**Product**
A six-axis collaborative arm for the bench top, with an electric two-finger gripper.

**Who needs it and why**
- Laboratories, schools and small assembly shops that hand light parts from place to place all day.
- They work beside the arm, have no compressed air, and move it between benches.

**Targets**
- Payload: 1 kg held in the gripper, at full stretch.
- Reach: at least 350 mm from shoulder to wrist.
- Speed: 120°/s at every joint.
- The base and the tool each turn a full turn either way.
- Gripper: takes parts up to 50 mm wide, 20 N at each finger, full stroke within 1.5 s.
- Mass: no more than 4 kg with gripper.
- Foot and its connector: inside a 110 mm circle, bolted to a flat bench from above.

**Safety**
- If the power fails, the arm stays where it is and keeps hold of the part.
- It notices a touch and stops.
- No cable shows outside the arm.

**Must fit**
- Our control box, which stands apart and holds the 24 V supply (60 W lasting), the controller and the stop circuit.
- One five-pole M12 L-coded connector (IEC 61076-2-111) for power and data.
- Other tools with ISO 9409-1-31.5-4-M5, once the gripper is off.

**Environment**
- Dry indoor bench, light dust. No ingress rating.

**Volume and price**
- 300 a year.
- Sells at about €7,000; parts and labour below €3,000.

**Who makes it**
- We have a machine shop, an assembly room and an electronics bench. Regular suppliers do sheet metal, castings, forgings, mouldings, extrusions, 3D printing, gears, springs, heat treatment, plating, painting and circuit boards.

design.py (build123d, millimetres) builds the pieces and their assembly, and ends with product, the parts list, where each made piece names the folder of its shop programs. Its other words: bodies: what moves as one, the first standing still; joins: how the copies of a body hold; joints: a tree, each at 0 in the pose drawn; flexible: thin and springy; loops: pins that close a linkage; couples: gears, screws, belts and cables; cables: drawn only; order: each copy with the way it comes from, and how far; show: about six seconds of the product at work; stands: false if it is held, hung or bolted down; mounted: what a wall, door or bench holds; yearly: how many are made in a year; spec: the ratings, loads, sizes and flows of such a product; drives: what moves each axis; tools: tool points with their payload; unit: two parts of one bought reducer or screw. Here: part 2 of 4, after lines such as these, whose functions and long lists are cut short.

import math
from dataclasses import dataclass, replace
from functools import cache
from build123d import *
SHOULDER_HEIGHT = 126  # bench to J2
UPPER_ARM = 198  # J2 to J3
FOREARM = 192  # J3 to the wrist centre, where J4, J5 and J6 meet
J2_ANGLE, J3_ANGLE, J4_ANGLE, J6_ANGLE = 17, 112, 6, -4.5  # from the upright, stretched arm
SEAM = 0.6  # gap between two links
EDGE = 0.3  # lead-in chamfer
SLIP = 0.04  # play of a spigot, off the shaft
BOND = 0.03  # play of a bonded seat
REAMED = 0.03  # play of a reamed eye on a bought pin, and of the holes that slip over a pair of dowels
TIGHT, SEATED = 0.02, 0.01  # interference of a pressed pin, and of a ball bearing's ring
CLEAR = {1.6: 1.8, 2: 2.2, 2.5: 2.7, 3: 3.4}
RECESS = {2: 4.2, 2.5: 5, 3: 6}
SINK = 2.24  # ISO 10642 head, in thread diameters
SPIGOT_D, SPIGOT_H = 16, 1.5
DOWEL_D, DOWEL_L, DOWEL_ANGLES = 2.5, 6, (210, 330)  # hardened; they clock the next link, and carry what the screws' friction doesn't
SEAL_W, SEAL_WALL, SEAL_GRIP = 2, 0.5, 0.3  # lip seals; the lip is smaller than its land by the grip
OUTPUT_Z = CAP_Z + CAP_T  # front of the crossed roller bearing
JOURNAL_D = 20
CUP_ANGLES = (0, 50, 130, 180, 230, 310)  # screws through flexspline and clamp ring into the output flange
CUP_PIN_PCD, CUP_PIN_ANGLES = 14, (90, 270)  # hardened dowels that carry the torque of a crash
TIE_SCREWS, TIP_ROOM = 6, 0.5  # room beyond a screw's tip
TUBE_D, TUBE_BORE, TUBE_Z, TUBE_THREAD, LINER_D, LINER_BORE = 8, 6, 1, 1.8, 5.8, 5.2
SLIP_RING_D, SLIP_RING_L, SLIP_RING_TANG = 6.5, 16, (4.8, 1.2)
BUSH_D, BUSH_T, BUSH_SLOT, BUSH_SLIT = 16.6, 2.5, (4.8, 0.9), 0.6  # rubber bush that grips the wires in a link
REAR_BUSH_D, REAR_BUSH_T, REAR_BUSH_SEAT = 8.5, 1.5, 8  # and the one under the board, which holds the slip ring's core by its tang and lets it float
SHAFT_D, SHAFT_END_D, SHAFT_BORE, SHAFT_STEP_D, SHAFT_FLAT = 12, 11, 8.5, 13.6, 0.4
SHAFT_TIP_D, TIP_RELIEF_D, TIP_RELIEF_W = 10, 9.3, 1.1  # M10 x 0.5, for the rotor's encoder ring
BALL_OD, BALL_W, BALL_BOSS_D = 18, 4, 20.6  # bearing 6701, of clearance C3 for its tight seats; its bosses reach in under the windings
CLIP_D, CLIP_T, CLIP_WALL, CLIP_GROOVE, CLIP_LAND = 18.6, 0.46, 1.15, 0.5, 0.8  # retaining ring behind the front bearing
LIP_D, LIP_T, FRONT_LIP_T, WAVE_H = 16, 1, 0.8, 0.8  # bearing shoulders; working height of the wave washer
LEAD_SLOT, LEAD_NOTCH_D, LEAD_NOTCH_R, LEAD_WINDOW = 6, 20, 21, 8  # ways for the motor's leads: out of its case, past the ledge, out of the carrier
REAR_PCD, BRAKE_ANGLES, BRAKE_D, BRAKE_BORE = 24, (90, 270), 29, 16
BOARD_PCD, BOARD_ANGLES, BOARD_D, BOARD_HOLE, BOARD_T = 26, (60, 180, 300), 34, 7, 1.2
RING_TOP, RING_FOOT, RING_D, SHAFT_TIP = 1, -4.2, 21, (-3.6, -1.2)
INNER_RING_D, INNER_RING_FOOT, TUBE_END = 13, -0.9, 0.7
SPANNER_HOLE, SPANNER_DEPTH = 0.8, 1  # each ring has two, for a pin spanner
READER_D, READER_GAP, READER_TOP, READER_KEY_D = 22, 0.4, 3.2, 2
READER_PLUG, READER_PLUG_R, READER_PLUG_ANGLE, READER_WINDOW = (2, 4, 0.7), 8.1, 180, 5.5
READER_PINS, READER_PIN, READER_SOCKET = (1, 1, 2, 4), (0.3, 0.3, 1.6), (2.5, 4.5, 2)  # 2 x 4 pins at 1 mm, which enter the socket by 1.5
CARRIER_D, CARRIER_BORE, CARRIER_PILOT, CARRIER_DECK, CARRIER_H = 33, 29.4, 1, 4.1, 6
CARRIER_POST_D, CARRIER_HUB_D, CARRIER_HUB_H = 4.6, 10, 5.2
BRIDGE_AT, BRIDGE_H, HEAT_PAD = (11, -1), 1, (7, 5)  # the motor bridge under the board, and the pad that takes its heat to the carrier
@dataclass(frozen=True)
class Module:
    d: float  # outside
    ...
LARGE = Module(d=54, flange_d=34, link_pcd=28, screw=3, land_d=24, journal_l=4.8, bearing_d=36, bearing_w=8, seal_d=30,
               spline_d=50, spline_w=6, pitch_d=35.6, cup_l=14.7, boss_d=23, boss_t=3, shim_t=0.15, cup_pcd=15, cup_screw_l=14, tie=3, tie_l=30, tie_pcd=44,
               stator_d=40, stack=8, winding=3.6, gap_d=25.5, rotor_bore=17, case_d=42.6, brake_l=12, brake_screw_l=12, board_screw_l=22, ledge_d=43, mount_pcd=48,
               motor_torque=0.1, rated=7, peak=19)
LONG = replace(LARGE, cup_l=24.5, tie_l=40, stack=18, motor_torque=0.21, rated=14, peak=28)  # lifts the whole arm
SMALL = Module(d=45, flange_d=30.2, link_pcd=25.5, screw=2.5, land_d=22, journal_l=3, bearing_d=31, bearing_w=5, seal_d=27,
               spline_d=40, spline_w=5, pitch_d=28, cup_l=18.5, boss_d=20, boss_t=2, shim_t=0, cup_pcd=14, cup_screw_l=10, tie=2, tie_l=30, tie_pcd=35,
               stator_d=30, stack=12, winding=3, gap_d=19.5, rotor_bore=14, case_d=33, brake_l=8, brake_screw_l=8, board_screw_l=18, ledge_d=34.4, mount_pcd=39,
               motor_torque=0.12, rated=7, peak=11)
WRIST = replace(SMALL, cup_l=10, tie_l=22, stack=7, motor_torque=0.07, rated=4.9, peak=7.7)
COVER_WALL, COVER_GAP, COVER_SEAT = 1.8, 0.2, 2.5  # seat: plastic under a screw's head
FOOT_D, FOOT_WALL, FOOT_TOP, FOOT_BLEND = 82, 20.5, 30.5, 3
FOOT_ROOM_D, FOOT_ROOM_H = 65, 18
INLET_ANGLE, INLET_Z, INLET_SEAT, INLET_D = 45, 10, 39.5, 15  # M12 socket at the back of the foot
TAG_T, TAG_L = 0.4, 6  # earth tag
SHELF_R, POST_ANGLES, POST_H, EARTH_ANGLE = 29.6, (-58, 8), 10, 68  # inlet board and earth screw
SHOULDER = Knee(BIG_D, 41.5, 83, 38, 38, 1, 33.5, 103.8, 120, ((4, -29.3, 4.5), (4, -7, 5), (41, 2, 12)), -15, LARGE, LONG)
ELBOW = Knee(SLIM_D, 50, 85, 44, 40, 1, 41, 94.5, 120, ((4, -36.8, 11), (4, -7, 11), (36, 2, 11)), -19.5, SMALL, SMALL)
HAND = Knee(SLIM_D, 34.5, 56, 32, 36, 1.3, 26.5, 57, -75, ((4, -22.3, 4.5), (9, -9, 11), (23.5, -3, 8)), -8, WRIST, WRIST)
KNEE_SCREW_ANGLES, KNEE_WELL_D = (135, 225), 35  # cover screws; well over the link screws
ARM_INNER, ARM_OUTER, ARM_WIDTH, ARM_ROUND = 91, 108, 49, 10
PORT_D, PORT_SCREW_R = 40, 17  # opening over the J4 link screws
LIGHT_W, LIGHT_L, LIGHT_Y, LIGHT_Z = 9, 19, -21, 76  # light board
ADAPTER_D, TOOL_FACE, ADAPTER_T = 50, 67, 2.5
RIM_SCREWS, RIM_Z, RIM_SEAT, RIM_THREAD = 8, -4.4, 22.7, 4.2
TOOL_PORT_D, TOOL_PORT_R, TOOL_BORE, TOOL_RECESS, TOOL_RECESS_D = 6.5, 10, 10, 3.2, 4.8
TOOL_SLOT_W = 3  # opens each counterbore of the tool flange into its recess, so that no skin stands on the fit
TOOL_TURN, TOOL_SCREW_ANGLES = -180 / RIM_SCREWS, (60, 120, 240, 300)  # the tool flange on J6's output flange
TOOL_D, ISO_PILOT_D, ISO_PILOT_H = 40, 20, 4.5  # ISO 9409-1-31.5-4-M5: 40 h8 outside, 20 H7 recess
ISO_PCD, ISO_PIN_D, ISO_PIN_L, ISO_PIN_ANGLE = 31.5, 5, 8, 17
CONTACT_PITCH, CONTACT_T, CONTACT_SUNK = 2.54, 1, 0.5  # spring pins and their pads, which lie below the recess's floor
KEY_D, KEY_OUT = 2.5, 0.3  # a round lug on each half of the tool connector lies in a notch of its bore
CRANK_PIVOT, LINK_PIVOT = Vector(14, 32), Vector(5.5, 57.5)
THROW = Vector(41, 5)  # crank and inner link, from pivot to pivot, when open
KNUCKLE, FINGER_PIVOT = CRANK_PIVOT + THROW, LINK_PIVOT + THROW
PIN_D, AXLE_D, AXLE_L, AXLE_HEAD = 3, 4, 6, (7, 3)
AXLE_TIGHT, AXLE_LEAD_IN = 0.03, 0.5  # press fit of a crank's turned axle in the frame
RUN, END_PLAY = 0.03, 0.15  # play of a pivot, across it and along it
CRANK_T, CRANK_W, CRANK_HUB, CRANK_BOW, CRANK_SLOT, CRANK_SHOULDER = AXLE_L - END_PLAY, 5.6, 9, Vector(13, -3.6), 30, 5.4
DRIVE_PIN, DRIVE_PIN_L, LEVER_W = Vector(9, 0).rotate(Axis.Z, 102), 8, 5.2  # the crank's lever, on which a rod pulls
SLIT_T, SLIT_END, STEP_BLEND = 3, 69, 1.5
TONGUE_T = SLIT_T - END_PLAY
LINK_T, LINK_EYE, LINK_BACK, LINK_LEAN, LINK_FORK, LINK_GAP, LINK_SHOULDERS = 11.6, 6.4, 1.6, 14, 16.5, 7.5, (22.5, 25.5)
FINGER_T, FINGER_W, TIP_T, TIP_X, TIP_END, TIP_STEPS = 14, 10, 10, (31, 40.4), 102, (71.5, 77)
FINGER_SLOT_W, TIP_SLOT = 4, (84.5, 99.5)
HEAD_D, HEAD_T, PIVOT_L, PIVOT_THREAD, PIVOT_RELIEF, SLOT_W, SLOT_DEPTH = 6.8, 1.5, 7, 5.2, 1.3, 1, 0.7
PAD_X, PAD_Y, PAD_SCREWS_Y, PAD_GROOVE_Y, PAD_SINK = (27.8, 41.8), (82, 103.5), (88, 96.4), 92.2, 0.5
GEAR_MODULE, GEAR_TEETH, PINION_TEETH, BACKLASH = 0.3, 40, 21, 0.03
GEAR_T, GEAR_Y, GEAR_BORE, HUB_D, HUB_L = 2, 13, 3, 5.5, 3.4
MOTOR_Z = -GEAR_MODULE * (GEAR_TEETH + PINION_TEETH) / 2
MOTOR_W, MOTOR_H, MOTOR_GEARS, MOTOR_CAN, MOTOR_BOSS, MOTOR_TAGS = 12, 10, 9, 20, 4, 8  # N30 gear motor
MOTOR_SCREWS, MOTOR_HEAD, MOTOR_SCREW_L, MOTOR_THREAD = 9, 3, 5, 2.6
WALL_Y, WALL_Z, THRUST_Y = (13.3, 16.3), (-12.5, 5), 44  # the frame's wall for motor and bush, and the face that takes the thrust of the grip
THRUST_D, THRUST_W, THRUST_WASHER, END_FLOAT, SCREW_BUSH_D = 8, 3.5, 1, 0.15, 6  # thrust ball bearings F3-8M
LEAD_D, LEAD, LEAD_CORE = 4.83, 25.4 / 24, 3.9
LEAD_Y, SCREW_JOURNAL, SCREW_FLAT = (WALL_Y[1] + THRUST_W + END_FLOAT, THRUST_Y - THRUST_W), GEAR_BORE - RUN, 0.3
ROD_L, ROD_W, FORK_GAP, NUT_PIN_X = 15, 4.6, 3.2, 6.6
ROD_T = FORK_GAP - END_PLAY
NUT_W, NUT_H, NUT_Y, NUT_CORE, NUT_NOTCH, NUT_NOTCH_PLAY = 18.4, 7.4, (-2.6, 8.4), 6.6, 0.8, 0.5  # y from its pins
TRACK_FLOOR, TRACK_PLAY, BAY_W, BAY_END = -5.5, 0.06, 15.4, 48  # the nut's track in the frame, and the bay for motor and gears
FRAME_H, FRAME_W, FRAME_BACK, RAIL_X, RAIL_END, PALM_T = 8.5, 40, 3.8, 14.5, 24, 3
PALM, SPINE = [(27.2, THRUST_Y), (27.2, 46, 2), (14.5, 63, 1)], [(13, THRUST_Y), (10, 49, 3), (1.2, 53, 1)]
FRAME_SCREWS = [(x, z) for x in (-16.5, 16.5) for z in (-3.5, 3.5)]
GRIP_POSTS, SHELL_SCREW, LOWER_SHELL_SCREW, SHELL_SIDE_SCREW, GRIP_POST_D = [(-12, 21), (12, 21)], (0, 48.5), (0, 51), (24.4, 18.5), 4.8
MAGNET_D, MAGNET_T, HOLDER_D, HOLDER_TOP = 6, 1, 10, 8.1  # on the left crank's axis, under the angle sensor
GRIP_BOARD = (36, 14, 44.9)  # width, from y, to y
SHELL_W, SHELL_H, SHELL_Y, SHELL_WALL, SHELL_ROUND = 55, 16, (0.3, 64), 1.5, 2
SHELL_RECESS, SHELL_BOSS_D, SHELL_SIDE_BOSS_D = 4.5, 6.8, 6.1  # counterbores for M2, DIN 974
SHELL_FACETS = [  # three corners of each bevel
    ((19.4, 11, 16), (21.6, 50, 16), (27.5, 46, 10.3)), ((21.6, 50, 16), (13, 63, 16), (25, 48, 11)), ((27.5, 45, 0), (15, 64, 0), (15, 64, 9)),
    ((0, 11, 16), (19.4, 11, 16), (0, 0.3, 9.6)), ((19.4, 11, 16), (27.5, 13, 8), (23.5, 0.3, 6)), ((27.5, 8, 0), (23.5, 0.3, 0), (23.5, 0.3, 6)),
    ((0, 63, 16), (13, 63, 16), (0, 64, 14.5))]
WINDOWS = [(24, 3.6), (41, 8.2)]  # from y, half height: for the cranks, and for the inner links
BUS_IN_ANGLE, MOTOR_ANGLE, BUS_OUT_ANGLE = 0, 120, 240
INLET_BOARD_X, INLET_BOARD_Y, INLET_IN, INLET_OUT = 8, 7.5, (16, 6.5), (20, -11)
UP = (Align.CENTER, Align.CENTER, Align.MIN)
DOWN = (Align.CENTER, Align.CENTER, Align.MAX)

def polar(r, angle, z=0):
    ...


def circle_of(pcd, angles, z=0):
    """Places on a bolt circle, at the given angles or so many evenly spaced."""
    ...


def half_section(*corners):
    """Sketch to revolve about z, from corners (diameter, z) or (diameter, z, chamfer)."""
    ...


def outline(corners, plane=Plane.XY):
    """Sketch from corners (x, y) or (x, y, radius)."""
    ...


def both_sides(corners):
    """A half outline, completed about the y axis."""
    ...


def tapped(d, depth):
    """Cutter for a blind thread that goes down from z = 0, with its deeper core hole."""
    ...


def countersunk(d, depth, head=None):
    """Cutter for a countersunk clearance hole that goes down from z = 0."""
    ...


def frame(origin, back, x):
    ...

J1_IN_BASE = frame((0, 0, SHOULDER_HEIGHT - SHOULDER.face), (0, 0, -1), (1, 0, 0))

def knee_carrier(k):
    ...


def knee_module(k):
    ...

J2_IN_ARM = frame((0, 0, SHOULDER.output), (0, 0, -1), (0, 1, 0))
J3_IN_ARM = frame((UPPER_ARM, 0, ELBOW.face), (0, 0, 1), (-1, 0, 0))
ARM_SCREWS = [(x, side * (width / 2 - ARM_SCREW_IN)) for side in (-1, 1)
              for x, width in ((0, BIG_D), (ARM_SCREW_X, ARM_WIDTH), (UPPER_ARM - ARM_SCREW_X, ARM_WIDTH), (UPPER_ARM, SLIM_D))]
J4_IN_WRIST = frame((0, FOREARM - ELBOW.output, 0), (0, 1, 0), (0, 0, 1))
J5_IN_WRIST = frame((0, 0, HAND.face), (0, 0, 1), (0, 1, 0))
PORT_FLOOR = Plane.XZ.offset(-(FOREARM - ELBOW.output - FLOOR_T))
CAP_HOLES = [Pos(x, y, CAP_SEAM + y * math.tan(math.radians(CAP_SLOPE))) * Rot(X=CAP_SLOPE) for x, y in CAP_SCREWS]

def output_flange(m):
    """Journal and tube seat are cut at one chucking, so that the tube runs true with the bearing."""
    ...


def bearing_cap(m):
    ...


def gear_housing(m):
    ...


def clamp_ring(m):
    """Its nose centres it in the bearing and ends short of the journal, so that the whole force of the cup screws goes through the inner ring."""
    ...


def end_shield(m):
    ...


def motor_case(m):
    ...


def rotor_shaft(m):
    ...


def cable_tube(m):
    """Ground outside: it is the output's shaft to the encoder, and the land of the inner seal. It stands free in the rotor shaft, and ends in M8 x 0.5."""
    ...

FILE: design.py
def bush_outline(d):
    with BuildSketch() as bush:
        Circle(d / 2)
        SlotOverall(*BUSH_SLOT, mode=Mode.SUBTRACT)
        Rectangle(d, BUSH_SLIT, align=(Align.MIN, Align.CENTER), mode=Mode.SUBTRACT)
    return bush.sketch


def make_cable_bush():
    with BuildPart() as bush:
        extrude(bush_outline(BUSH_D), BUSH_T)
    return bush.part


def make_rear_cable_bush():
    with BuildPart() as bush:
        extrude(bush_outline(REAR_BUSH_D), REAR_BUSH_T)
    return bush.part


def board_carrier(m):
    """A cup over the brake: it centres and clocks the encoder's reader, and takes the bridge's heat to the motor case."""
    foot, ceiling = -m.brake_l - CARRIER_PILOT, 0.4
    with BuildPart() as carrier:
        revolve(half_section((CARRIER_BORE, foot, EDGE), (CARRIER_D, foot), (CARRIER_D, CARRIER_DECK), (CARRIER_HUB_D, CARRIER_DECK), (CARRIER_HUB_D, CARRIER_HUB_H),
                             (REAR_BUSH_SEAT, CARRIER_HUB_H, EDGE), (REAR_BUSH_SEAT, READER_TOP), (READER_D + BOND, READER_TOP), (READER_D + BOND, ceiling, EDGE),
                             (CARRIER_BORE, ceiling)), Axis.Z)
        with Locations(*circle_of(BOARD_PCD, BOARD_ANGLES, CARRIER_DECK)):
            Cylinder(CARRIER_POST_D / 2, CARRIER_H - CARRIER_DECK, align=UP)
            Hole(CLEAR[2] / 2)
        with Locations(polar(READER_PLUG_R, READER_PLUG_ANGLE, CARRIER_DECK)):
            Hole(READER_WINDOW / 2)
        with Locations(polar(-READER_PLUG_R, READER_PLUG_ANGLE, CARRIER_DECK)):
            Hole(READER_KEY_D / 2)
        with Locations(Pos(Z=foot)), PolarLocations(CARRIER_D / 2, 1, MOTOR_ANGLE):
            Box(LEAD_WINDOW, LEAD_WINDOW, m.brake_l, align=UP, mode=Mode.SUBTRACT)
    return carrier.part


def make_joint_board():
    with BuildPart() as board:
        Cylinder(BOARD_D / 2, BOARD_T, align=UP)
        Hole(BOARD_HOLE / 2)
        with Locations(*circle_of(BOARD_PCD, BOARD_ANGLES)):
            Hole(CLEAR[2] / 2)
    return board.part


def make_tool_joint_board():
    return make_joint_board()


def make_inlet_board():
    with BuildPart() as board:
        with BuildSketch():
            Circle(FOOT_ROOM_D / 2 - 0.3)
            with Locations((INLET_BOARD_X, INLET_BOARD_Y)):
                Rectangle(FOOT_D, FOOT_D, align=(Align.MIN, Align.MAX), mode=Mode.INTERSECT)
        extrude(amount=BOARD_T)
        with Locations(*circle_of(2 * SHELF_R, POST_ANGLES)):
            Hole(CLEAR[2] / 2)
    return board.part


def make_gripper_board():
    width, start, end = GRIP_BOARD
    with BuildPart() as board:
        extrude(outline(both_sides([(width / 2, start, 2), (width / 2, end, 2)])), BOARD_T)
        with Locations(*GRIP_POSTS):
            Hole(CLEAR[2] / 2)
    return board.part


def make_light_board():
    with BuildPart() as board:
        Box(LIGHT_W, LIGHT_L, BOARD_T, align=UP)
    return board.part


# ---------------------------------------------------------------- joint modules: bought units
def output_bearing(m, outer):
    pitch, middle, vee = (JOURNAL_D + m.bearing_d) / 2, OUTPUT_Z + m.bearing_w / 2, m.bearing_w / 4
    rim, track = (m.bearing_d, pitch + 0.3) if outer else (JOURNAL_D, pitch + 0.2)
    with BuildPart() as ring:
        revolve(half_section((rim, OUTPUT_Z, 0.15), (track, OUTPUT_Z), (track, middle - vee), (track + 2 * vee, middle), (track, middle + vee),
                             (track, OUTPUT_Z + m.bearing_w), (rim, OUTPUT_Z + m.bearing_w, 0.15)), Axis.Z)
    return ring.part


def circular_spline(m):  # its 202 teeth and the cup's 200 lie on the pitch circle
    with BuildPart() as spline:
        revolve(half_section((m.pitch_d + 0.05, m.spline_z), (m.spline_d, m.spline_z, EDGE), (m.spline_d, m.shield_z, EDGE), (m.pitch_d + 0.05, m.shield_z)), Axis.Z)
        with Locations(*circle_of(m.tie_pcd, TIE_SCREWS)):
            Hole(CLEAR[m.tie] / 2)
    return spline.part


def flexspline(m):
    d, z, end, bore = m.pitch_d - 0.05, m.cup_z, m.shield_z - 0.4, TUBE_D + 0.05
    with BuildPart() as cup:
        revolve(half_section((bore, z), (m.boss_d, z), (m.boss_d, z + 0.3), (d, z + 0.3, 1), (d, end), (d - 1, end), (d - 1, z + 0.8, 0.7),
                             (m.boss_d, z + 0.8), (m.boss_d, m.boss_z), (bore, m.boss_z)), Axis.Z)
        with Locations(*circle_of(m.cup_pcd, CUP_ANGLES)):
            Hole(CLEAR[m.screw] / 2)
        with Locations(*circle_of(CUP_PIN_PCD, CUP_PIN_ANGLES)):
            Hole((m.screw + REAMED) / 2)
    return cup.part


def friction_shim(m):
    with BuildPart() as shim:
        with BuildSketch(Plane.XY.offset(m.cup_z)):
            Circle(m.boss_d / 2)
            Circle(TUBE_D / 2 + 0.2, mode=Mode.SUBTRACT)
            with Locations(*circle_of(m.cup_pcd, CUP_ANGLES), *circle_of(CUP_PIN_PCD, CUP_PIN_ANGLES)):
                Circle(CLEAR[m.screw] / 2, mode=Mode.SUBTRACT)
        extrude(amount=-m.shim_t)
    return shim.part


def wave_generator(m):
    d, front, back = m.pitch_d - 1.15, m.spline_z + 0.3, m.shield_z - 0.5
    with BuildPart() as cam:
        revolve(half_section((SHAFT_END_D, front, 0.2), (d, front, EDGE), (d, back), (d - 2, back), (d - 2, back - 1), (d - 6, back - 1), (d - 6, back),
                             (SHAFT_STEP_D, back), (SHAFT_STEP_D, m.front_ball_z), (SHAFT_END_D, m.front_ball_z, 0.1)), Axis.Z)
        with Locations((SHAFT_END_D / 2 - SHAFT_FLAT + BOND, 0, m.nose_z)):
            Box(1, SHAFT_END_D / 2, back - m.nose_z, align=(Align.MIN, Align.CENTER, Align.MIN))
    return cam.part


def stator(m):
    with BuildPart() as stack:
        with Locations((0, 0, m.stack_z)):
            Cylinder(m.stator_d / 2, m.stack, align=UP)
            chamfer(stack.edges().filter_by(GeomType.CIRCLE), 0.2)
            Hole(m.gap_d / 2)
            with PolarLocations(m.gap_d / 2, 12):
                Box(2.4, 1.2, m.stack, align=UP, mode=Mode.SUBTRACT)
    return stack.part


def windings(m):
    outer, inner = m.stator_d - 3, m.gap_d + 2.6
    with BuildPart() as coils:
        for root, tip in ((m.stack_z, m.stack_z - m.winding), (m.stack_z + m.stack, m.stack_z + m.stack + m.winding)):
            revolve(half_section((inner, root), (outer, root), (outer, tip, 0.8), (inner, tip, 0.8)), Axis.Z)
            with Locations((0, 0, tip)), PolarLocations((outer + inner) / 4, 12, 15):
                Box(outer - inner, 0.7, 1.5 * m.winding, mode=Mode.SUBTRACT)
    return coils.part


def magnet_rotor(m):
    r = m.gap_d / 2 - 0.4
    with BuildPart() as rotor:
        revolve(half_section((m.rotor_bore, m.rotor_z, EDGE), (2 * r, m.rotor_z), (2 * r, m.rotor_z + m.rotor_l), (m.rotor_bore, m.rotor_z + m.rotor_l)), Axis.Z)
        with Locations((0, 0, m.rotor_z)), PolarLocations(r, 14):
            Box(2.4, 0.5, m.rotor_l, align=UP, mode=Mode.SUBTRACT)
    return rotor.part


def ball_ring(bore, od, width, outer, ridge=0):
    parting = bore + 0.32 * (od - bore)
    rim, track = (od, parting + 0.1) if outer else (bore, parting)
    balls = [(track, width / 2 - ridge), (track + 2 * ridge, width / 2), (track, width / 2 + ridge)] if ridge else []
    with BuildPart() as ring:
        revolve(half_section((rim, 0, 0.2), (track, 0), *balls, (track, width), (rim, width, 0.2)), Axis.Z)
    return ring.part


def make_wave_washer():
    thickness = 0.2
    wave = (WAVE_H - thickness) / 2
    rims = [Edge.make_spline([polar(d / 2, a, wave + wave * math.cos(math.radians(3 * a))) for a in range(0, 360, 10)], periodic=True) for d in (BALL_OD - 3, BALL_OD - 0.5)]
    with BuildPart() as washer:
        extrude(Face.make_surface_from_curves(*rims), amount=thickness, dir=(0, 0, 1))
    return washer.part


def sleeve(d, bore, length):
    with BuildPart() as tube:
        Cylinder(d / 2, length, align=UP)
        Hole(bore / 2)
    return tube.part


def make_retaining_ring():
    with BuildPart() as ring:
        add(sleeve(CLIP_D, CLIP_D - 2 * CLIP_WALL, CLIP_T))
        Box(CLIP_D, 3, 1, align=(Align.MIN, Align.CENTER, Align.MIN), mode=Mode.SUBTRACT)
    return ring.part


def lip_seal(land, seat):
    """Its lip leans toward the grease, at +z."""
    w = SEAL_WALL
    with BuildPart() as seal:
        revolve(half_section((seat, 0), (seat, SEAL_W, 0.2), (seat - 2 * w, SEAL_W), (seat - 2 * w, w), (land + 3 * w, w), (land + w, SEAL_W - 0.3),
                             (land - SEAL_GRIP, SEAL_W - 0.6), (land + 2 * w, 0)), Axis.Z)
    return seal.part


def brake(m):
    with BuildPart() as body:
        revolve(half_section((BRAKE_BORE, 0), (BRAKE_D, 0), (BRAKE_D, 1.2), (BRAKE_D - 1, 1.2), (BRAKE_D - 1, 3), (BRAKE_D, 3), (BRAKE_D, m.brake_l, EDGE),
                             (BRAKE_BORE, m.brake_l), (BRAKE_BORE, 3), (21.4, 3), (21.4, 1.2), (BRAKE_BORE, 1.2)), Axis.Z)
        with Locations(*circle_of(REAR_PCD, BRAKE_ANGLES, m.brake_l)):
            CounterBoreHole(CLEAR[2] / 2, 2.05, m.brake_l - m.brake_seat)
        with BuildSketch():
            with PolarLocations(BOARD_PCD / 2 + 1, len(BOARD_ANGLES), BOARD_ANGLES[0]):
                SlotCenterToCenter(2, CLEAR[2] + 0.2)
        extrude(amount=m.brake_l, mode=Mode.SUBTRACT)
    return body.part


def make_brake_disc():
    hub = 3.5
    with BuildPart() as disc:
        revolve(half_section((0, 0.3), (14, 0.3), (14, 1.3), (21, 1.3), (21, 2.9), (14, 2.9), (14, hub), (0, hub)), Axis.Z)
        with BuildSketch():
            Circle(SHAFT_END_D / 2)
            split(bisect_by=Plane.YZ.offset(SHAFT_END_D / 2 - SHAFT_FLAT + BOND), keep=Keep.BOTTOM)
        extrude(amount=hub, mode=Mode.SUBTRACT)
    return disc.part


# The encoder's rings are etched copper scales, with no magnet; the reader has a set of coils over each.
# Their hubs screw on against a shoulder, with low-strength threadlocker, and come off for service.
def make_rotor_encoder_ring():
    (step, hub), bore, wall, disc = SHAFT_TIP, INNER_RING_D + 0.8, BRAKE_BORE - 0.8, RING_TOP - 0.6
    with BuildPart() as ring:
        revolve(half_section((SHAFT_END_D, RING_FOOT, 0.1), (wall, RING_FOOT), (wall, disc), (RING_D, disc), (RING_D, RING_TOP), (bore, RING_TOP), (bore, hub),
                             (SHAFT_TIP_D, hub), (SHAFT_TIP_D, step), (SHAFT_END_D, step)), Axis.Z)
        with Locations(*circle_of((SHAFT_TIP_D + bore) / 2, 2, hub)):
            Cylinder(SPANNER_HOLE / 2, SPANNER_DEPTH, align=DOWN, mode=Mode.SUBTRACT)
    return ring.part


def make_output_encoder_ring():
    lip = SLIP_RING_D + 0.2
    with BuildPart() as ring:
        revolve(half_section((TUBE_D, INNER_RING_FOOT), (INNER_RING_D, INNER_RING_FOOT), (INNER_RING_D, RING_TOP), (lip, RING_TOP), (lip, TUBE_END), (TUBE_D, TUBE_END)), Axis.Z)
        with Locations(*circle_of(TUBE_D + 2 * SPANNER_HOLE, 2, RING_TOP)):
            Cylinder(SPANNER_HOLE / 2, SPANNER_DEPTH, align=DOWN, mode=Mode.SUBTRACT)
    return ring.part


READER_PLUG_AT = Rot(Z=READER_PLUG_ANGLE) * Pos(READER_PLUG_R, 0)


def make_encoder_reader():
    face = RING_TOP + READER_GAP
    with BuildPart() as reader:
        revolve(half_section((BOARD_HOLE, face), (READER_D, face), (READER_D, READER_TOP, EDGE), (BOARD_HOLE, READER_TOP)), Axis.Z)
        with Locations(READER_PLUG_AT * Pos(Z=READER_TOP)):
            Box(*READER_PLUG, align=UP)
            with Locations((0, 0, READER_PLUG[2])), GridLocations(*READER_PINS):
                Box(*READER_PIN, align=UP)
        with Locations(polar(-READER_PLUG_R, READER_PLUG_ANGLE, READER_TOP)):
            Cylinder((READER_KEY_D - SLIP) / 2, CARRIER_DECK - READER_TOP, align=UP)
    return reader.part


def make_encoder_socket():
    with BuildPart() as socket:
        Box(*READER_SOCKET, align=DOWN)
        with Locations((0, 0, -0.2)), GridLocations(*READER_PINS):
            Box(*READER_PIN[:2], READER_SOCKET[2], align=DOWN, mode=Mode.SUBTRACT)
        chamfer([edge for mouth in socket.faces().sort_by(Axis.Z)[0].inner_wires() for edge in mouth.edges()], 0.25)
    return socket.part


def slip_ring(turning):
    spindle, foot, stem = 3, TUBE_END - SLIP_RING_L, RING_TOP + 0.3
    body = [(0, foot), (SLIP_RING_D - BOND, foot, 0.1), (SLIP_RING_D - BOND, TUBE_END), (spindle + 0.06, TUBE_END), (spindle + 0.06, foot + 1), (0, foot + 1)]
    core = [(0, foot + 1.3), (spindle, foot + 1.3), (spindle, stem), (LINER_BORE, stem), (LINER_BORE, READER_TOP), (0, READER_TOP)]
    with BuildPart() as part:
        revolve(half_section(*(body if turning else core)), Axis.Z)
        if not turning:
            with BuildSketch(Plane.XY.offset(READER_TOP)):
                SlotOverall(*SLIP_RING_TANG)
            extrude(amount=REAR_BUSH_T)
    return part.part


def make_heat_pad():  # as squeezed
    with BuildPart() as pad:
        Box(*HEAT_PAD, CARRIER_H - CARRIER_DECK - BRIDGE_H, align=UP)
    return pad.part


def make_inlet_socket():  # IEC 61076-2-111, M12 L-coded
    with BuildPart() as socket:
        revolve(half_section((0, -11), (8, -11), (8, -7), (12, -7), (12, 0), (INLET_D, 0), (INLET_D, 2.5, EDGE), (12, 2.5), (12, 10, 0.5), (10, 10), (10, 2), (0, 2)), Axis.Z)
        with Locations((0, 0, 2)), PolarLocations(2.8, 5):
            Cylinder(0.75, 6.5, align=UP)
    return socket.part


# ---------------------------------------------------------------- tool flange and adapter
TOOL_FRONT = HAND.output + ADAPTER_T - TOOL_FACE
RIM_HOLES = [frame((0, 0, RIM_Z), polar(1, 360 * k / RIM_SCREWS), (0, 0, 1)) for k in range(RIM_SCREWS)]
FRAME_HOLES = [Pos(-z, x, TOOL_FRONT) for x, z in FRAME_SCREWS]

def make_tool_flange():
    pilot, rim = TOOL_FRONT + ISO_PILOT_H, TOOL_D - SLIP / 2
    with BuildPart() as flange:
        revolve(half_section((ISO_PILOT_D, TOOL_FRONT, 0.2), (rim, TOOL_FRONT, 0.5), (rim, 0, EDGE), (SPIGOT_D, 0, EDGE), (SPIGOT_D, pilot, 0.2), (ISO_PILOT_D, pilot)), Axis.Z)
        with Locations((SPIGOT_D / 2 + KEY_OUT, 0)):
            Hole(KEY_D / 2)
        with Locations(Rot(Z=TOOL_TURN)):
            with Locations(*circle_of(WRIST.link_pcd, TOOL_SCREW_ANGLES, TOOL_FRONT)):
                Hole(CLEAR[2.5] / 2)
                Hole(TOOL_RECESS_D / 2, TOOL_RECESS)
            with Locations(*[Rot(Z=angle) * Pos(Z=TOOL_FRONT) for angle in TOOL_SCREW_ANGLES]):
                Box(WRIST.link_pcd / 2, TOOL_SLOT_W, TOOL_RECESS, align=(Align.MIN, Align.CENTER, Align.MIN), mode=Mode.SUBTRACT)
            with Locations(*circle_of(WRIST.link_pcd, DOWEL_ANGLES)):
                Hole((DOWEL_D + REAMED) / 2)
        with PolarLocations(ISO_PCD / 2, 4, ISO_PIN_ANGLE + 45):
            Hole(5 / 2)
        with Locations(polar(ISO_PCD / 2, ISO_PIN_ANGLE)):
            Hole(ISO_PIN_D / 2)
        for place in RIM_HOLES:
            add(place * Pos(Z=TOOL_D / 2) * tapped(2, RIM_THREAD), mode=Mode.SUBTRACT)
    return flange.part


def make_adapter():
    face, back, cup = TOOL_FRONT - ADAPTER_T, HAND.output - HAND.barrel - SEAM, TOOL_D + SLIP / 2
    with BuildPart() as adapter:
        revolve(half_section((TOOL_BORE, face, 0.5), (ADAPTER_D, face, EDGE), (ADAPTER_D, back, EDGE), (cup, back, 0.5), (cup, TOOL_FRONT), (TOOL_BORE, TOOL_FRONT, 0.5)), Axis.Z)
        with Locations((TOOL_BORE / 2 + KEY_OUT, 0)):
            Hole(KEY_D / 2)
        with Locations(*[place * Pos(Z=RIM_SEAT) for place in RIM_HOLES]):
            Cylinder(RECESS[2] / 2, 3, align=UP, mode=Mode.SUBTRACT)
            Cylinder(CLEAR[2] / 2, 3, align=DOWN, mode=Mode.SUBTRACT)
        for place in FRAME_HOLES:
            add(place * countersunk(2.5, ADAPTER_T), mode=Mode.SUBTRACT)
        with Locations((-TOOL_PORT_R, 0)):
            Hole(TOOL_PORT_D / 2)
        with Locations(polar(ISO_PCD / 2, ISO_PIN_ANGLE)):
            Hole((ISO_PIN_D - TIGHT) / 2)
    return adapter.part


def make_tool_socket():
    face = TOOL_FRONT + ISO_PILOT_H + CONTACT_SUNK
    with BuildPart() as socket:
        revolve(half_section((0, face), (SPIGOT_D - 0.1, face), (SPIGOT_D - 0.1, -SPIGOT_H, 0.2), (LINER_BORE, -SPIGOT_H), (LINER_BORE, 0, EDGE), (0, 0)), Axis.Z)
        with Locations((SPIGOT_D / 2 + KEY_OUT, 0, face)):
            Cylinder((KEY_D - 0.1) / 2, CONTACT_T, align=UP)
    return socket.part


def make_tool_plug():
    pads, collar = ISO_PILOT_H + CONTACT_SUNK, TOOL_BORE + 3.2
    with BuildPart() as plug:
        revolve(half_section((0, -CONTACT_T), (TOOL_BORE - 0.1, -CONTACT_T, 0.2), (TOOL_BORE - 0.1, 0), (collar, 0), (collar, pads - CONTACT_T, EDGE), (0, pads - CONTACT_T)), Axis.Z)
        with Locations((TOOL_BORE / 2 + KEY_OUT, 0)):
            Cylinder((KEY_D - 0.1) / 2, CONTACT_T, align=DOWN)
        with GridLocations(CONTACT_PITCH, CONTACT_PITCH, 2, 2):
            Cylinder(0.5, pads, align=UP)  # pressed in by 0.7
    return plug.part


def make_port_plug():
    with BuildPart() as plug:
        Cylinder(TOOL_PORT_D / 2 + 0.1, ADAPTER_T, align=DOWN)
        chamfer(plug.edges().sort_by(Axis.Z)[-1], EDGE)
    return plug.part


# ---------------------------------------------------------------- gripper
def across(x, y, side=1):
    """Frame whose z runs across the gripper."""
    return frame((x, y, 0), (side, 0, 0), (0, 1, 0))


def lengthwise(y, z=0, ahead=1, up=1):
    """Frame on the gripper's middle plane whose z runs along the gripper."""
    return frame((0, y, z), (0, ahead, 0), (0, 0, up))


def nut_pin(closed=0):
    """Where the left rod is pinned to the nut, with the cranks turned so far."""
    lever = CRANK_PIVOT + DRIVE_PIN.rotate(Axis.Z, closed)
    return Vector(NUT_PIN_X, lever.Y - math.sqrt(ROD_L ** 2 - (lever.X - NUT_PIN_X) ** 2))


def make_gripper_frame():
    half, deck, (back, front), (foot, top) = FRAME_W / 2, -AXLE_L / 2, WALL_Y, WALL_Z
    bottom, bay, track = Plane.XY.offset(-FRAME_H), BAY_W / 2, (NUT_W + TRACK_PLAY) / 2
    with BuildPart() as body:
        Box(FRAME_W, FRAME_BACK, 2 * FRAME_H, align=(Align.CENTER, Align.MIN, Align.CENTER))
        extrude(outline(both_sides([(RAIL_X, 0), (RAIL_X, 26, 3), (half, 28, 3), (half, 37, 4), SPINE[0]]), bottom), FRAME_H + deck)
        extrude(outline(both_sides([(RAIL_X, 0), (RAIL_X, RAIL_END)]), bottom), FRAME_H + top)
        extrude(outline(both_sides(PALM)), PALM_T / 2, both=True)
        extrude(outline(both_sides(SPINE), bottom), FRAME_H)
        extrude(outline(both_sides([(THRUST_D / 2 + 0.5, THRUST_Y), (THRUST_D / 2 + 0.5, SHELL_SCREW[1] - 2), (GRIP_POST_D / 2 - 1, SHELL_SCREW[1] + 1)])), top)
        extrude(outline(both_sides([(GRIP_POST_D / 2, THRUST_Y + 0.4), (GRIP_POST_D / 2, SHELL_SCREW[1])])), FRAME_H)  # the board's front edge rests on this rib
        with Locations(*GRIP_POSTS, SHELL_SCREW):
            Cylinder(GRIP_POST_D / 2, FRAME_H, align=UP)
        extrude(outline(both_sides([(bay, 0), (bay, back, 1.5)])), FRAME_H, both=True, mode=Mode.SUBTRACT)
        extrude(outline(both_sides([(track, front, 1.5), (track, THRUST_Y, 1.5)]), Plane.XY.offset(TRACK_FLOOR)), 2 * FRAME_H, mode=Mode.SUBTRACT)
        extrude(outline(both_sides([(bay, front, 1.5), (bay, BAY_END, 1.5)]), bottom), FRAME_H - THRUST_D / 2, mode=Mode.SUBTRACT)
        extrude(outline(both_sides([(bay, back), (bay, front)]), bottom), FRAME_H + foot)
        with Locations(*[(side * LINK_PIVOT.X, LINK_PIVOT.Y) for side in (-1, 1)]):
            Cylinder(2.8, LINK_GAP - END_PLAY)
            Hole((PIN_D + REAMED) / 2)
        with Locations(*[(side * CRANK_PIVOT.X, CRANK_PIVOT.Y) for side in (-1, 1)]):
            Hole((AXLE_D - AXLE_TIGHT) / 2)
        for place in [*[Pos(x, y, FRAME_H) for x, y in (*GRIP_POSTS, SHELL_SCREW)], Pos(*LOWER_SHELL_SCREW, -FRAME_H) * Rot(X=180)]:
            add(place * tapped(2, 5.5), mode=Mode.SUBTRACT)
        with Locations(*[Pos(x, 0, z) * Rot(X=90) for x, z in FRAME_SCREWS]):
            Hole(2.5 / 2, FRAME_BACK)
        with Locations(lengthwise(back)):  # the screw drops in through a slot, and its bush then locks it there
            Cylinder((SCREW_BUSH_D - TIGHT) / 2, front - back, align=UP, mode=Mode.SUBTRACT)
            Box(top, GEAR_BORE + 0.2, front - back, align=(Align.MIN, Align.CENTER, Align.MIN), mode=Mode.SUBTRACT)
        with BuildSketch(Plane(lengthwise(back, foot))):
            SlotCenterToCenter(2 * (MOTOR_Z - foot), MOTOR_BOSS + 0.1)
        extrude(amount=front - back, mode=Mode.SUBTRACT)
        for side in (-1, 1):
            add(lengthwise(back, MOTOR_Z, -1) * Pos(Y=side * MOTOR_SCREWS / 2) * countersunk(1.6, front - back, MOTOR_HEAD), mode=Mode.SUBTRACT)
    return body.part


def shell_body(wall):
    inside = Vector(0, sum(SHELL_Y) / 2, 0)
    with BuildPart() as body:
        with Locations((0, SHELL_Y[0] + wall, 0)):
            Box(SHELL_W - 2 * wall, SHELL_Y[1] - SHELL_Y[0] - 2 * wall, SHELL_H - wall, align=(Align.CENTER, Align.MIN, Align.MIN))
        for facet in SHELL_FACETS:
            for side in (1, -1) if facet[0][0] else (1,):
                a, b, c = (Vector(side * x, y, z) for x, y, z in facet)
                normal = (b - a).cross(c - a)
                split(bisect_by=Plane(a, z_dir=normal * normal.dot(inside - a)).offset(wall))
    return body.part


def gripper_shell(upper):
    sides = [(side * SHELL_SIDE_SCREW[0], SHELL_SIDE_SCREW[1]) for side in (-1, 1)]
    middle = SHELL_SCREW if upper else LOWER_SHELL_SCREW
    with BuildPart() as room:
        add(shell_body(SHELL_WALL))
        Box(FRAME_W + 0.6, 2 * FRAME_BACK + 1, 2 * FRAME_H + 0.4)
        for y, height in WINDOWS:
            with Locations((0, y)):
                Box(SHELL_W, SHELL_W, 2 * height, align=(Align.CENTER, Align.MIN, Align.CENTER))
        with Locations(*sides):
            Cylinder(SHELL_SIDE_BOSS_D / 2, SHELL_H, align=UP, mode=Mode.SUBTRACT)
        with Locations((*middle, FRAME_H)):
            Cylinder(SHELL_BOSS_D / 2, SHELL_H, align=UP, mode=Mode.SUBTRACT)
        with Locations((0, SHELL_Y[1] - 3.5, PALM_T / 2 + 0.1)):
            Box(3, 5, SHELL_H, align=UP, mode=Mode.SUBTRACT)  # post between the inner links
    with BuildPart() as shell:
        offset(shell_body(SHELL_ROUND), SHELL_ROUND)
        split(bisect_by=Plane.XY)
        add(room.part, mode=Mode.SUBTRACT)
        seats = [(*middle, FRAME_H + COVER_SEAT)] + [(x, y, COVER_SEAT) for x, y in sides if upper]
        with Locations(*seats):
            Cylinder(SHELL_RECESS / 2, SHELL_H, align=UP, mode=Mode.SUBTRACT)
            Cylinder(CLEAR[2] / 2 + 0.1, COVER_SEAT, align=DOWN, mode=Mode.SUBTRACT)
        if not upper:  # for heat-set inserts
            with Locations(*sides):
                Hole(3 / 2, 5.5)
    return shell.part


def make_crank():
    along = (THROW - CRANK_BOW).normalized()
    with BuildPart() as crank:
        with BuildSketch() as arm:
            Circle(CRANK_HUB / 2)
            SlotCenterPoint(CRANK_BOW / 2, CRANK_BOW, CRANK_W)
            SlotCenterPoint((CRANK_BOW + THROW) / 2, THROW, CRANK_W)
            fillet([v for v in arm.vertices() if 0 < v.X < CRANK_HUB / 2 or 0 < (Vector(v) - CRANK_BOW).Y < CRANK_W and abs(v.X - CRANK_BOW.X) < 1], 4)
            SlotCenterPoint(DRIVE_PIN / 2, DRIVE_PIN, LEVER_W)
            fillet(arm.vertices().sort_by_distance(DRIVE_PIN * 0.4)[:2], 1.5)
        extrude(amount=CRANK_T / 2, both=True)
        Box(2 * CRANK_SLOT, 2 * CRANK_SLOT, FORK_GAP, mode=Mode.SUBTRACT)
        for side in (Plane.XY, Plane.XY.offset(-(CRANK_T + TONGUE_T) / 2)):
            with Locations(side * frame(THROW - along * CRANK_SHOULDER + (0, 0, TONGUE_T / 2), (0, 0, 1), along)):
                Box(20, 30, (CRANK_T - TONGUE_T) / 2, align=(Align.MIN, Align.CENTER, Align.MIN), mode=Mode.SUBTRACT)
        with BuildSketch(Plane.XY.offset(CRANK_T / 2), Plane.XY.offset(-CRANK_T / 2)):
            for middle in (6, 16.5):
                SlotCenterPoint(CRANK_BOW + along * middle, CRANK_BOW + along * (middle + 2.2), 3)
        extrude(amount=0.5, both=True, mode=Mode.SUBTRACT)
        for at, d in (((0, 0), AXLE_D + REAMED), (DRIVE_PIN, DOWEL_D - TIGHT), (THROW, PIN_D)):
            with Locations(at):
                Hole(d / 2)
    return crank.part


def make_left_inner_link():
    eye, r = THROW.rotate(Axis.Z, -LINK_LEAN), LINK_EYE / 2
    with BuildPart() as link:
        with BuildSketch():
            add(outline([(0, r), (31, r, 5), (eye.X + 1.9, eye.Y + 2.4), (eye.X - 1.9, eye.Y - 2.4), (29.5, -LINK_BACK, 4), (8, -LINK_BACK, 10), (0.6, 0.1 - r)]))
            with Locations((0, 0), eye):
                Circle(r)
            Circle((PIN_D - TIGHT) / 2, mode=Mode.SUBTRACT)
            with Locations(eye):
                Circle(PIN_D / 2, mode=Mode.SUBTRACT)
        extrude(amount=LINK_T / 2, both=True)
        for x, side in zip(LINK_SHOULDERS, (-1, 1)):
            with Locations((x, 0, side * (TONGUE_T + LINK_T) / 2)):
                Box(30, 30, LINK_T, align=(Align.MIN, Align.CENTER, Align.CENTER), mode=Mode.SUBTRACT)
        with BuildSketch(Plane.XZ):
            RectangleRounded(2 * LINK_FORK, LINK_GAP, 1.6)
        extrude(amount=LINK_EYE, both=True, mode=Mode.SUBTRACT)
    return link.part


def make_left_finger():
    (inner, outer), along, (x, y, _) = TIP_X, (FINGER_PIVOT - KNUCKLE).normalized(), FINGER_PIVOT
    middle = (KNUCKLE + FINGER_PIVOT) / 2
    with BuildPart() as finger:
        with BuildSketch() as plan:
            SlotCenterPoint(middle, KNUCKLE, FINGER_W)
            add(outline([(x, y - 3), (x + 1.4, y + 4.7), (outer, SLIT_END, 2), (outer, TIP_END, 4.4), (inner, TIP_END, 4.4), (inner, y + 4, 5), (inner + 5, y - 0.5, 8)]))
            fillet(plan.vertices().sort_by_distance((x - 4.6, y - 2, 0))[0], 2)
            SlotCenterPoint(middle, middle + along * 5.5, FINGER_SLOT_W, mode=Mode.SUBTRACT)
            with Locations(((inner + outer) / 2, sum(TIP_SLOT) / 2)):
                SlotOverall(TIP_SLOT[1] - TIP_SLOT[0], FINGER_SLOT_W, 90, mode=Mode.SUBTRACT)
        extrude(amount=FINGER_T / 2, both=True)
        with BuildSketch(Plane.YZ):
            SlotCenterToCenter(2 * SLIT_END, SLIT_T)
            for start, thickness in zip(TIP_STEPS, ((FINGER_T + TIP_T) / 2, TIP_T)):
                with Locations(*[(start, side * (thickness + FINGER_T) / 2) for side in (-1, 1)]):
                    RectangleRounded(TIP_END, FINGER_T, STEP_BLEND, align=(Align.MIN, Align.CENTER))
        extrude(amount=2 * KNUCKLE.X, mode=Mode.SUBTRACT)
        with Locations(*[at + (0, 0, FINGER_T / 2) for at in (KNUCKLE, FINGER_PIVOT)]):
            Hole(HEAD_D / 2 + 0.1, HEAD_T)
            Hole(PIN_D / 2, FINGER_T / 2)
            Hole(2.5 / 2)
        with Locations(*[across(inner, y, -1) for y in PAD_SCREWS_Y]):
            Hole(CLEAR[2] / 2, (outer - inner) / 2)
            Hole(2 / 2, outer - inner)
    return finger.part


def mirrored(part, plane):
    with BuildPart() as twin:
        add(part)
        mirror(about=plane, mode=Mode.REPLACE)
    return twin.part


def make_right_inner_link():
    return mirrored(make_left_inner_link(), Plane.YZ)


def make_right_finger():
    return mirrored(make_left_finger(), Plane.YZ)


def pad_outline():
    (face, back), (start, end), (inner, outer) = PAD_X, PAD_Y, TIP_X
    groove = [(face, PAD_GROOVE_Y + 1), (face + 0.7, PAD_GROOVE_Y), (face, PAD_GROOVE_Y - 1)]
    return outline([(face, start), (inner, start), (inner, TIP_END, 4.4), (outer, TIP_END, 4.4), (outer, start), (back, start), (back, end, 5.5), (face, end), *groove])


def make_pad():
    with BuildPart() as pad:
        extrude(pad_outline(), TIP_T / 2, both=True)
        for y in PAD_SCREWS_Y:
            add(across(PAD_X[0], y, -1) * countersunk(2, TIP_X[0] - PAD_X[0], 2 * (SINK + PAD_SINK)), mode=Mode.SUBTRACT)
    return pad.part


def make_pivot_screw():
    end = -PIVOT_L - PIVOT_THREAD
    with BuildPart() as screw:
        revolve(half_section((0, HEAD_T), (HEAD_D, HEAD_T, 0.2), (HEAD_D, 0), (PIN_D - RUN, 0), (PIN_D - RUN, -PIVOT_L), (1.9, -PIVOT_L), (1.9, -PIVOT_L - PIVOT_RELIEF),
                             (2.5, -PIVOT_L - PIVOT_RELIEF), (2.5, end, EDGE), (0, end)), Axis.Z)
        with Locations((0, 0, HEAD_T)):
            Box(2 * HEAD_D, SLOT_W, SLOT_DEPTH, align=DOWN, mode=Mode.SUBTRACT)
    return screw.part


def make_crank_axle():
    """Plain up to its head, so that both cheeks of the crank bear on it. It is pressed through the frame's deck, down to a feeler of the end play, and runs in grease."""
    (head_d, head_h), end = AXLE_HEAD, AXLE_L / 2 - FRAME_H
    with BuildPart() as axle:
        revolve(half_section((0, end), (AXLE_D - EDGE, end), (AXLE_D, end + AXLE_LEAD_IN), (AXLE_D, AXLE_L),
                             (head_d, AXLE_L), (head_d, AXLE_L + head_h, EDGE), (0, AXLE_L + head_h)), Axis.Z)
    return axle.part


def gear_outline(module, teeth):
    """Involute teeth, 20 degrees, one of them on +x."""
    pitch = module * teeth / 2
    base, root, tip = pitch * math.cos(math.radians(20)), pitch - 1.25 * module, pitch + module

    def half_angle(r):
        roll = [math.tan(a) - a for a in (math.acos(base / pitch), math.acos(min(base / r, 1)))]
        return math.degrees((math.pi * module / 2 - BACKLASH) / (2 * pitch) + roll[0] - roll[1])

    radii = max(base, root), pitch, tip
    with BuildSketch() as sketch:
        with BuildLine():
            for k in range(teeth):
                middle, following = 360 * k / teeth, 360 * (k + 1) / teeth
                for side in (-1, 1):
                    flank = ThreePointArc(*[polar(r, middle + side * half_angle(r)) for r in radii])
                    if base > root:
                        Line(polar(root, middle + side * half_angle(root)), flank @ 0)
                Line(polar(tip, middle - half_angle(tip)), polar(tip, middle + half_angle(tip)))
                Line(polar(root, middle + half_angle(root)), polar(root, following - half_angle(root)))
        make_face()
    return sketch.sketch


SET_SCREW_AT = Pos(Z=GEAR_T + HUB_L / 2) * Rot(Y=90)


def spur_gear(teeth):
    with BuildPart() as gear:
        extrude(gear_outline(GEAR_MODULE, teeth), GEAR_T, dir=(0, 0, 1))
        Cylinder(HUB_D / 2, GEAR_T + HUB_L, align=UP)
        Hole(GEAR_BORE / 2)
        with Locations(SET_SCREW_AT):
            Cylinder(2 / 2, HUB_D, align=UP, mode=Mode.SUBTRACT)
    return gear.part


def make_lead_screw():
    """Its z is the gripper's y. The ends of the thread bear on the thrust bearings."""
    (start, end), tail, tip = LEAD_Y, GEAR_Y - GEAR_T - HUB_L, THRUST_Y - 0.3
    with BuildPart() as screw:
        revolve(half_section((0, tail), (SCREW_JOURNAL, tail, EDGE), (SCREW_JOURNAL, start), (LEAD_D, start), (LEAD_D, end, 0.2), (SCREW_JOURNAL, end),
                             (SCREW_JOURNAL, tip, 0.2), (0, tip)), Axis.Z)
        with Locations((GEAR_BORE / 2 - SCREW_FLAT, 0, tail)):
            Box(1, GEAR_BORE, HUB_L, align=(Align.MIN, Align.CENTER, Align.MIN), mode=Mode.SUBTRACT)
    return screw.part


def make_lead_nut():
    """Its two runners straddle the motor and slide in the frame's track, which takes the moment when one finger touches first."""
    (back, front), half, top, inner = NUT_Y, NUT_W / 2, NUT_H / 2, MOTOR_W / 2 + 0.5
    with BuildPart() as nut:
        extrude(outline(both_sides([(half, back, 2), (half, front, 0.5)]), Plane.XY.offset(TRACK_FLOOR)), top - TRACK_FLOOR)
        with Locations((0, 0, -top)):
            Box(2 * inner, 2 * front, NUT_H, align=DOWN, mode=Mode.SUBTRACT)
        with Locations((0, NUT_NOTCH)):  # passes over the rear thrust bearing
            Box(THRUST_D + NUT_NOTCH_PLAY, NUT_H, 2 * NUT_H, align=(Align.CENTER, Align.MAX, Align.CENTER), mode=Mode.SUBTRACT)
        with GridLocations(NUT_CORE + NUT_W, 1, 2, 1):  # forks for the rods
            Box(NUT_W, 2 * front, FORK_GAP, mode=Mode.SUBTRACT)
        with BuildSketch():  # their upper cheeks end behind the magnet holder
            with Locations((0, -back)), GridLocations(NUT_CORE + NUT_W, 1, 2, 1):
                RectangleRounded(NUT_W, front, 1.6, align=(Align.CENTER, Align.MIN))
        extrude(amount=top, mode=Mode.SUBTRACT)
        with GridLocations(2 * NUT_PIN_X, 1, 2, 1):
            Hole((DOWEL_D - TIGHT) / 2)
        with Locations(lengthwise(front)):
            Hole(LEAD_D / 2)
    return nut.part


def make_drive_rod():
    with BuildPart() as rod:
        with BuildSketch():
            SlotCenterPoint((ROD_L / 2, 0), (ROD_L, 0), ROD_W)
        extrude(amount=ROD_T / 2, both=True)
        with Locations((0, 0), (ROD_L, 0)):
            Hole((DOWEL_D + REAMED) / 2)
    return rod.part


def thrust_ring(turning):
    pitch, under = (GEAR_BORE + THRUST_D) / 2, THRUST_W - THRUST_WASHER
    seat = [(GEAR_BORE + 0.2, 0), (THRUST_D, 0, 0.1), (THRUST_D, THRUST_WASHER), (GEAR_BORE + 0.2, THRUST_WASHER)]
    shaft = [(GEAR_BORE, THRUST_W), (GEAR_BORE, under), (pitch - 1.5, under), (pitch - 1.5, THRUST_WASHER, 0.5), (pitch + 1.5, THRUST_WASHER, 0.5), (pitch + 1.5, under),
             (THRUST_D - 0.2, under), (THRUST_D - 0.2, THRUST_W, 0.1)]
    with BuildPart() as ring:
        revolve(half_section(*(shaft if turning else seat)), Axis.Z)
    return ring.part


def make_magnet_holder():
    """Stands on the crank and arches over the head of its axle; the drive pin clocks it."""
    foot = CRANK_T / 2
    with BuildPart() as holder:
        with BuildSketch(Plane.XY.offset(foot)):
            SlotCenterPoint(DRIVE_PIN / 2, DRIVE_PIN, 2 * DOWEL_D)
            with Locations(DRIVE_PIN):
                Circle(DOWEL_D / 2 + 0.05, mode=Mode.SUBTRACT)
        extrude(amount=DOWEL_D)
        with Locations((0, 0, foot)):
            Cylinder(HOLDER_D / 2, HOLDER_TOP - foot, align=UP)
            Cylinder(AXLE_HEAD[0] / 2 + EDGE, AXLE_HEAD[1] + EDGE, align=UP, mode=Mode.SUBTRACT)
        with Locations((0, 0, HOLDER_TOP)):
            Cylinder(MAGNET_D / 2 + 0.05, MAGNET_T, align=DOWN, mode=Mode.SUBTRACT)
    return holder.part


def make_gripper_motor():
    end = -MOTOR_GEARS - MOTOR_CAN
    with BuildPart() as motor:
        Box(MOTOR_H, MOTOR_W, MOTOR_GEARS, align=DOWN)
        Cylinder(MOTOR_BOSS / 2, 0.8, align=UP)
        Hole(GEAR_BORE / 2 + 0.03, 4.6)
        with GridLocations(1, MOTOR_SCREWS, 1, 2):
            Hole(1.6 / 2, MOTOR_THREAD)
        with BuildSketch(Plane.XY.offset(end)):
            Circle(MOTOR_W / 2)
            Rectangle(MOTOR_H, MOTOR_W + 1, mode=Mode.INTERSECT)
        extrude(amount=MOTOR_CAN)
        with Locations((0, 0, end)):
            Cylinder(2.5, 1, align=DOWN)
            with GridLocations(1, MOTOR_TAGS, 1, 2):
                Box(1.8, 0.4, 2, align=DOWN)  # terminals
    return motor.part


def make_gripper_motor_shaft():
    with BuildPart() as shaft:
        revolve(half_section((0, -4.5), (GEAR_BORE, -4.5), (GEAR_BORE, 10, 0.2), (0, 10)), Axis.Z)
        with Locations((1, 0, 1)):
            Box(1, 4, 9, align=(Align.MIN, Align.CENTER, Align.MIN), mode=Mode.SUBTRACT)
    return shaft.part


# ---------------------------------------------------------------- standard parts
def socket_screw(d, length, head, key, key_depth):
    """head: the corners (diameter, z) of the head, from the shank to its top."""
    top = head[-1][1]
    with BuildPart() as screw:
        revolve(half_section((0, -length), (d, -length, 0.12 * d), *head, (0, top)), Axis.Z)
        with BuildSketch(Plane.XY.offset(top)):
            RegularPolygon(key / 2, 6, major_radius=False)
        extrude(amount=-key_depth, mode=Mode.SUBTRACT)
    return screw.part


def cap_screw(d, length):  # ISO 4762
    head, key = {2: (3.8, 1.5), 2.5: (4.5, 2), 3: (5.5, 2.5)}[d]
    return socket_screw(d, length, [(d, 0), (head, 0), (head, d, 0.08 * d)], key, 0.55 * d)


def flat_screw(d, length, head=None):  # ISO 10642
    head = head or SINK * d
    return socket_screw(d, length, [(d, (d - head) / 2), (head, 0)], {1.6: 0.9, 2: 1.3, 2.5: 1.5}[d], 0.44 * d)


def make_set_screw():  # ISO 4026
    return socket_screw(2, 2, [(2, 0)], 0.9, 0.8)


def dowel(d, length):  # ISO 2338, ISO 8734
    with BuildPart() as pin:
        revolve(half_section((0, 0), (d, 0, 0.1 * d), (d, length, 0.1 * d), (0, length)), Axis.Z)
    return pin.part


def make_standoff():
    with BuildPart() as post:
        with BuildSketch():
            RegularPolygon(4 / 2, 6, major_radius=False, rotation=30)
        extrude(amount=POST_H)
        Cylinder(2 / 2, 3, align=DOWN)
        with Locations((0, 0, POST_H)):
            Hole(2 / 2, 5)
    return post.part


def make_earth_tag():
    with BuildPart() as tag:
        with BuildSketch():
            Circle(2.2)
            Rectangle(TAG_L + 1, 2.4, align=(Align.MAX, Align.CENTER))
            Circle(CLEAR[2] / 2, mode=Mode.SUBTRACT)
        extrude(amount=-TAG_T)
    return tag.part


def make_insert():
    with BuildPart() as insert:
        Cylinder(3 / 2, 4, align=DOWN)
        Hole(2 / 2)
    return insert.part


def make_magnet():
    with BuildPart() as magnet:
        Cylinder(MAGNET_D / 2, MAGNET_T, align=UP)
    return magnet.part


# ---------------------------------------------------------------- pieces that come in several sizes or hands
def make_large_output_flange():
    return output_flange(LARGE)


def make_output_flange():
    return output_flange(SMALL)


def make_large_bearing_cap():
    return bearing_cap(LARGE)


def make_small_bearing_cap():
    return bearing_cap(SMALL)


def make_large_gear_housing():
    return gear_housing(LARGE)


def make_long_gear_housing():
    return gear_housing(LONG)


def make_small_gear_housing():
    return gear_housing(SMALL)


def make_wrist_gear_housing():
    return gear_housing(WRIST)


def make_board_carrier():
    return board_carrier(LARGE)


def make_small_board_carrier():
    return board_carrier(SMALL)


def make_large_clamp_ring():
    return clamp_ring(LARGE)


def make_small_clamp_ring():
    return clamp_ring(SMALL)


def make_large_end_shield():
    return end_shield(LARGE)


def make_small_end_shield():
    return end_shield(SMALL)


def make_large_motor_case():
    return motor_case(LARGE)


def make_long_motor_case():
    return motor_case(LONG)


def make_small_motor_case():
    return motor_case(SMALL)


def make_wrist_motor_case():
    return motor_case(WRIST)


def make_large_rotor_shaft():
    return rotor_shaft(LARGE)


def make_long_rotor_shaft():
    return rotor_shaft(LONG)


def make_small_rotor_shaft():
    return rotor_shaft(SMALL)


def make_wrist_rotor_shaft():
    return rotor_shaft(WRIST)


def make_large_cable_tube():
    return cable_tube(LARGE)


def make_long_cable_tube():
    return cable_tube(LONG)


def make_small_cable_tube():
    return cable_tube(SMALL)


def make_wrist_cable_tube():
    return cable_tube(WRIST)


def make_upper_shell():
    return gripper_shell(upper=True)


def make_lower_shell():
    return gripper_shell(upper=False)


def make_motor_pinion():
    return spur_gear(PINION_TEETH)


def make_input_gear():
    return spur_gear(GEAR_TEETH)


# ---------------------------------------------------------------- where the links, joints and fingers stand
SHOULDER_AT = Pos(Z=SHOULDER_HEIGHT)
ARM_AT = SHOULDER_AT * Rot(X=J2_ANGLE) * frame((0, 0, 0), (1, 0, 0), (0, 0, 1))
FOREARM_AT = SHOULDER_AT * Rot(X=J2_ANGLE) * Pos(Z=UPPER_ARM) * Rot(X=J3_ANGLE - 90)
ELBOW_AT = FOREARM_AT * frame((0, 0, 0), (-1, 0, 0), (0, -1, 0))
WRIST_AT = FOREARM_AT * Pos(Y=-FOREARM) * Rot(Y=-J4_ANGLE)
HAND_AT = WRIST_AT * frame((0, 0, 0), (0, 0, -1), (0, -1, 0))
TOOL_AT = HAND_AT * knee_module(HAND) * Rot(Z=180 - J6_ANGLE - HAND.clock)
GRIPPER_AT = TOOL_AT * frame((0, 0, TOOL_FRONT - ADAPTER_T), (-1, 0, 0), (0, 1, 0))
INLET_BOARD_AT = Pos(Z=FOOT_ROOM_H - POST_H - BOARD_T)


@dataclass(eq=False)
class Drive:
    name: str
    m: Module
    at: Location  # the module
    out: Location  # its output flange, as turned
    on: str
    moves: str
    limit: float
    posed: float  # about the module's z

    rotor = property(lambda j: j.name + " rotor")
    lay_in = property(lambda j: j.at * Rot(Z=BUS_OUT_ANGLE - 90))  # the bus wires lie side by side along x of these frames
    lay_out = property(lambda j: j.out * Rot(Z=90 * (j.moves == "wrist")))

JOINTS = J1, J2, J3, J4, J5, J6 = [
    Drive("J1", LARGE, J1_IN_BASE, SHOULDER_AT * knee_carrier(SHOULDER), "base", "shoulder", 360, 0),
    Drive("J2", LONG, SHOULDER_AT * knee_module(SHOULDER), ARM_AT * J2_IN_ARM, "shoulder", "upper arm", 135, -J2_ANGLE),
    Drive("J3", SMALL, ARM_AT * J3_IN_ARM, ELBOW_AT * knee_carrier(ELBOW), "upper arm", "forearm", 154, J3_ANGLE),
    Drive("J4", SMALL, ELBOW_AT * knee_module(ELBOW), WRIST_AT * J4_IN_WRIST, "forearm", "wrist", 160, -J4_ANGLE),
    Drive("J5", WRIST, WRIST_AT * J5_IN_WRIST, HAND_AT * knee_carrier(HAND), "wrist", "hand", 173, 0),
    Drive("J6", WRIST, HAND_AT * knee_module(HAND), TOOL_AT * Rot(Z=TOOL_TURN), "hand", "tool", 360, -J6_ANGLE)]
LARGE_JOINTS, SMALL_JOINTS, MIDDLE_JOINTS, WRIST_JOINTS = JOINTS[:2], JOINTS[2:], JOINTS[2:4], JOINTS[4:]
KNEES = [(SHOULDER_AT, SHOULDER, "shoulder"), (ELBOW_AT, ELBOW, "forearm"), (HAND_AT, HAND, "hand")]
COVER_SCREWS = [*[(body, at * place) for at, k, body in KNEES for place in circle_of(2 * k.screw_r, KNEE_SCREW_ANGLES, -k.rim)],
                *[("upper arm", ARM_AT * Pos(x, y, ARM_OUTER)) for x, y in ARM_SCREWS],
                *[("wrist", WRIST_AT * place) for place in CAP_HOLES],
                *[("wrist", WRIST_AT * PORT_FLOOR.location * place) for place in circle_of(2 * PORT_SCREW_R, 2)]]
SIDES = {"left": 1, "right": -1}


def on_gripper(point, side, z=0):
    return GRIPPER_AT * Pos(side * point.X, point.Y, z)


SCREW_AT, GEAR_AT = GRIPPER_AT * lengthwise(0), GRIPPER_AT * lengthwise(GEAR_Y, 0, -1)
PINION_AT, MOTOR_AT = (GRIPPER_AT * lengthwise(y, MOTOR_Z, -1, -1) for y in (GEAR_Y, WALL_Y[1]))
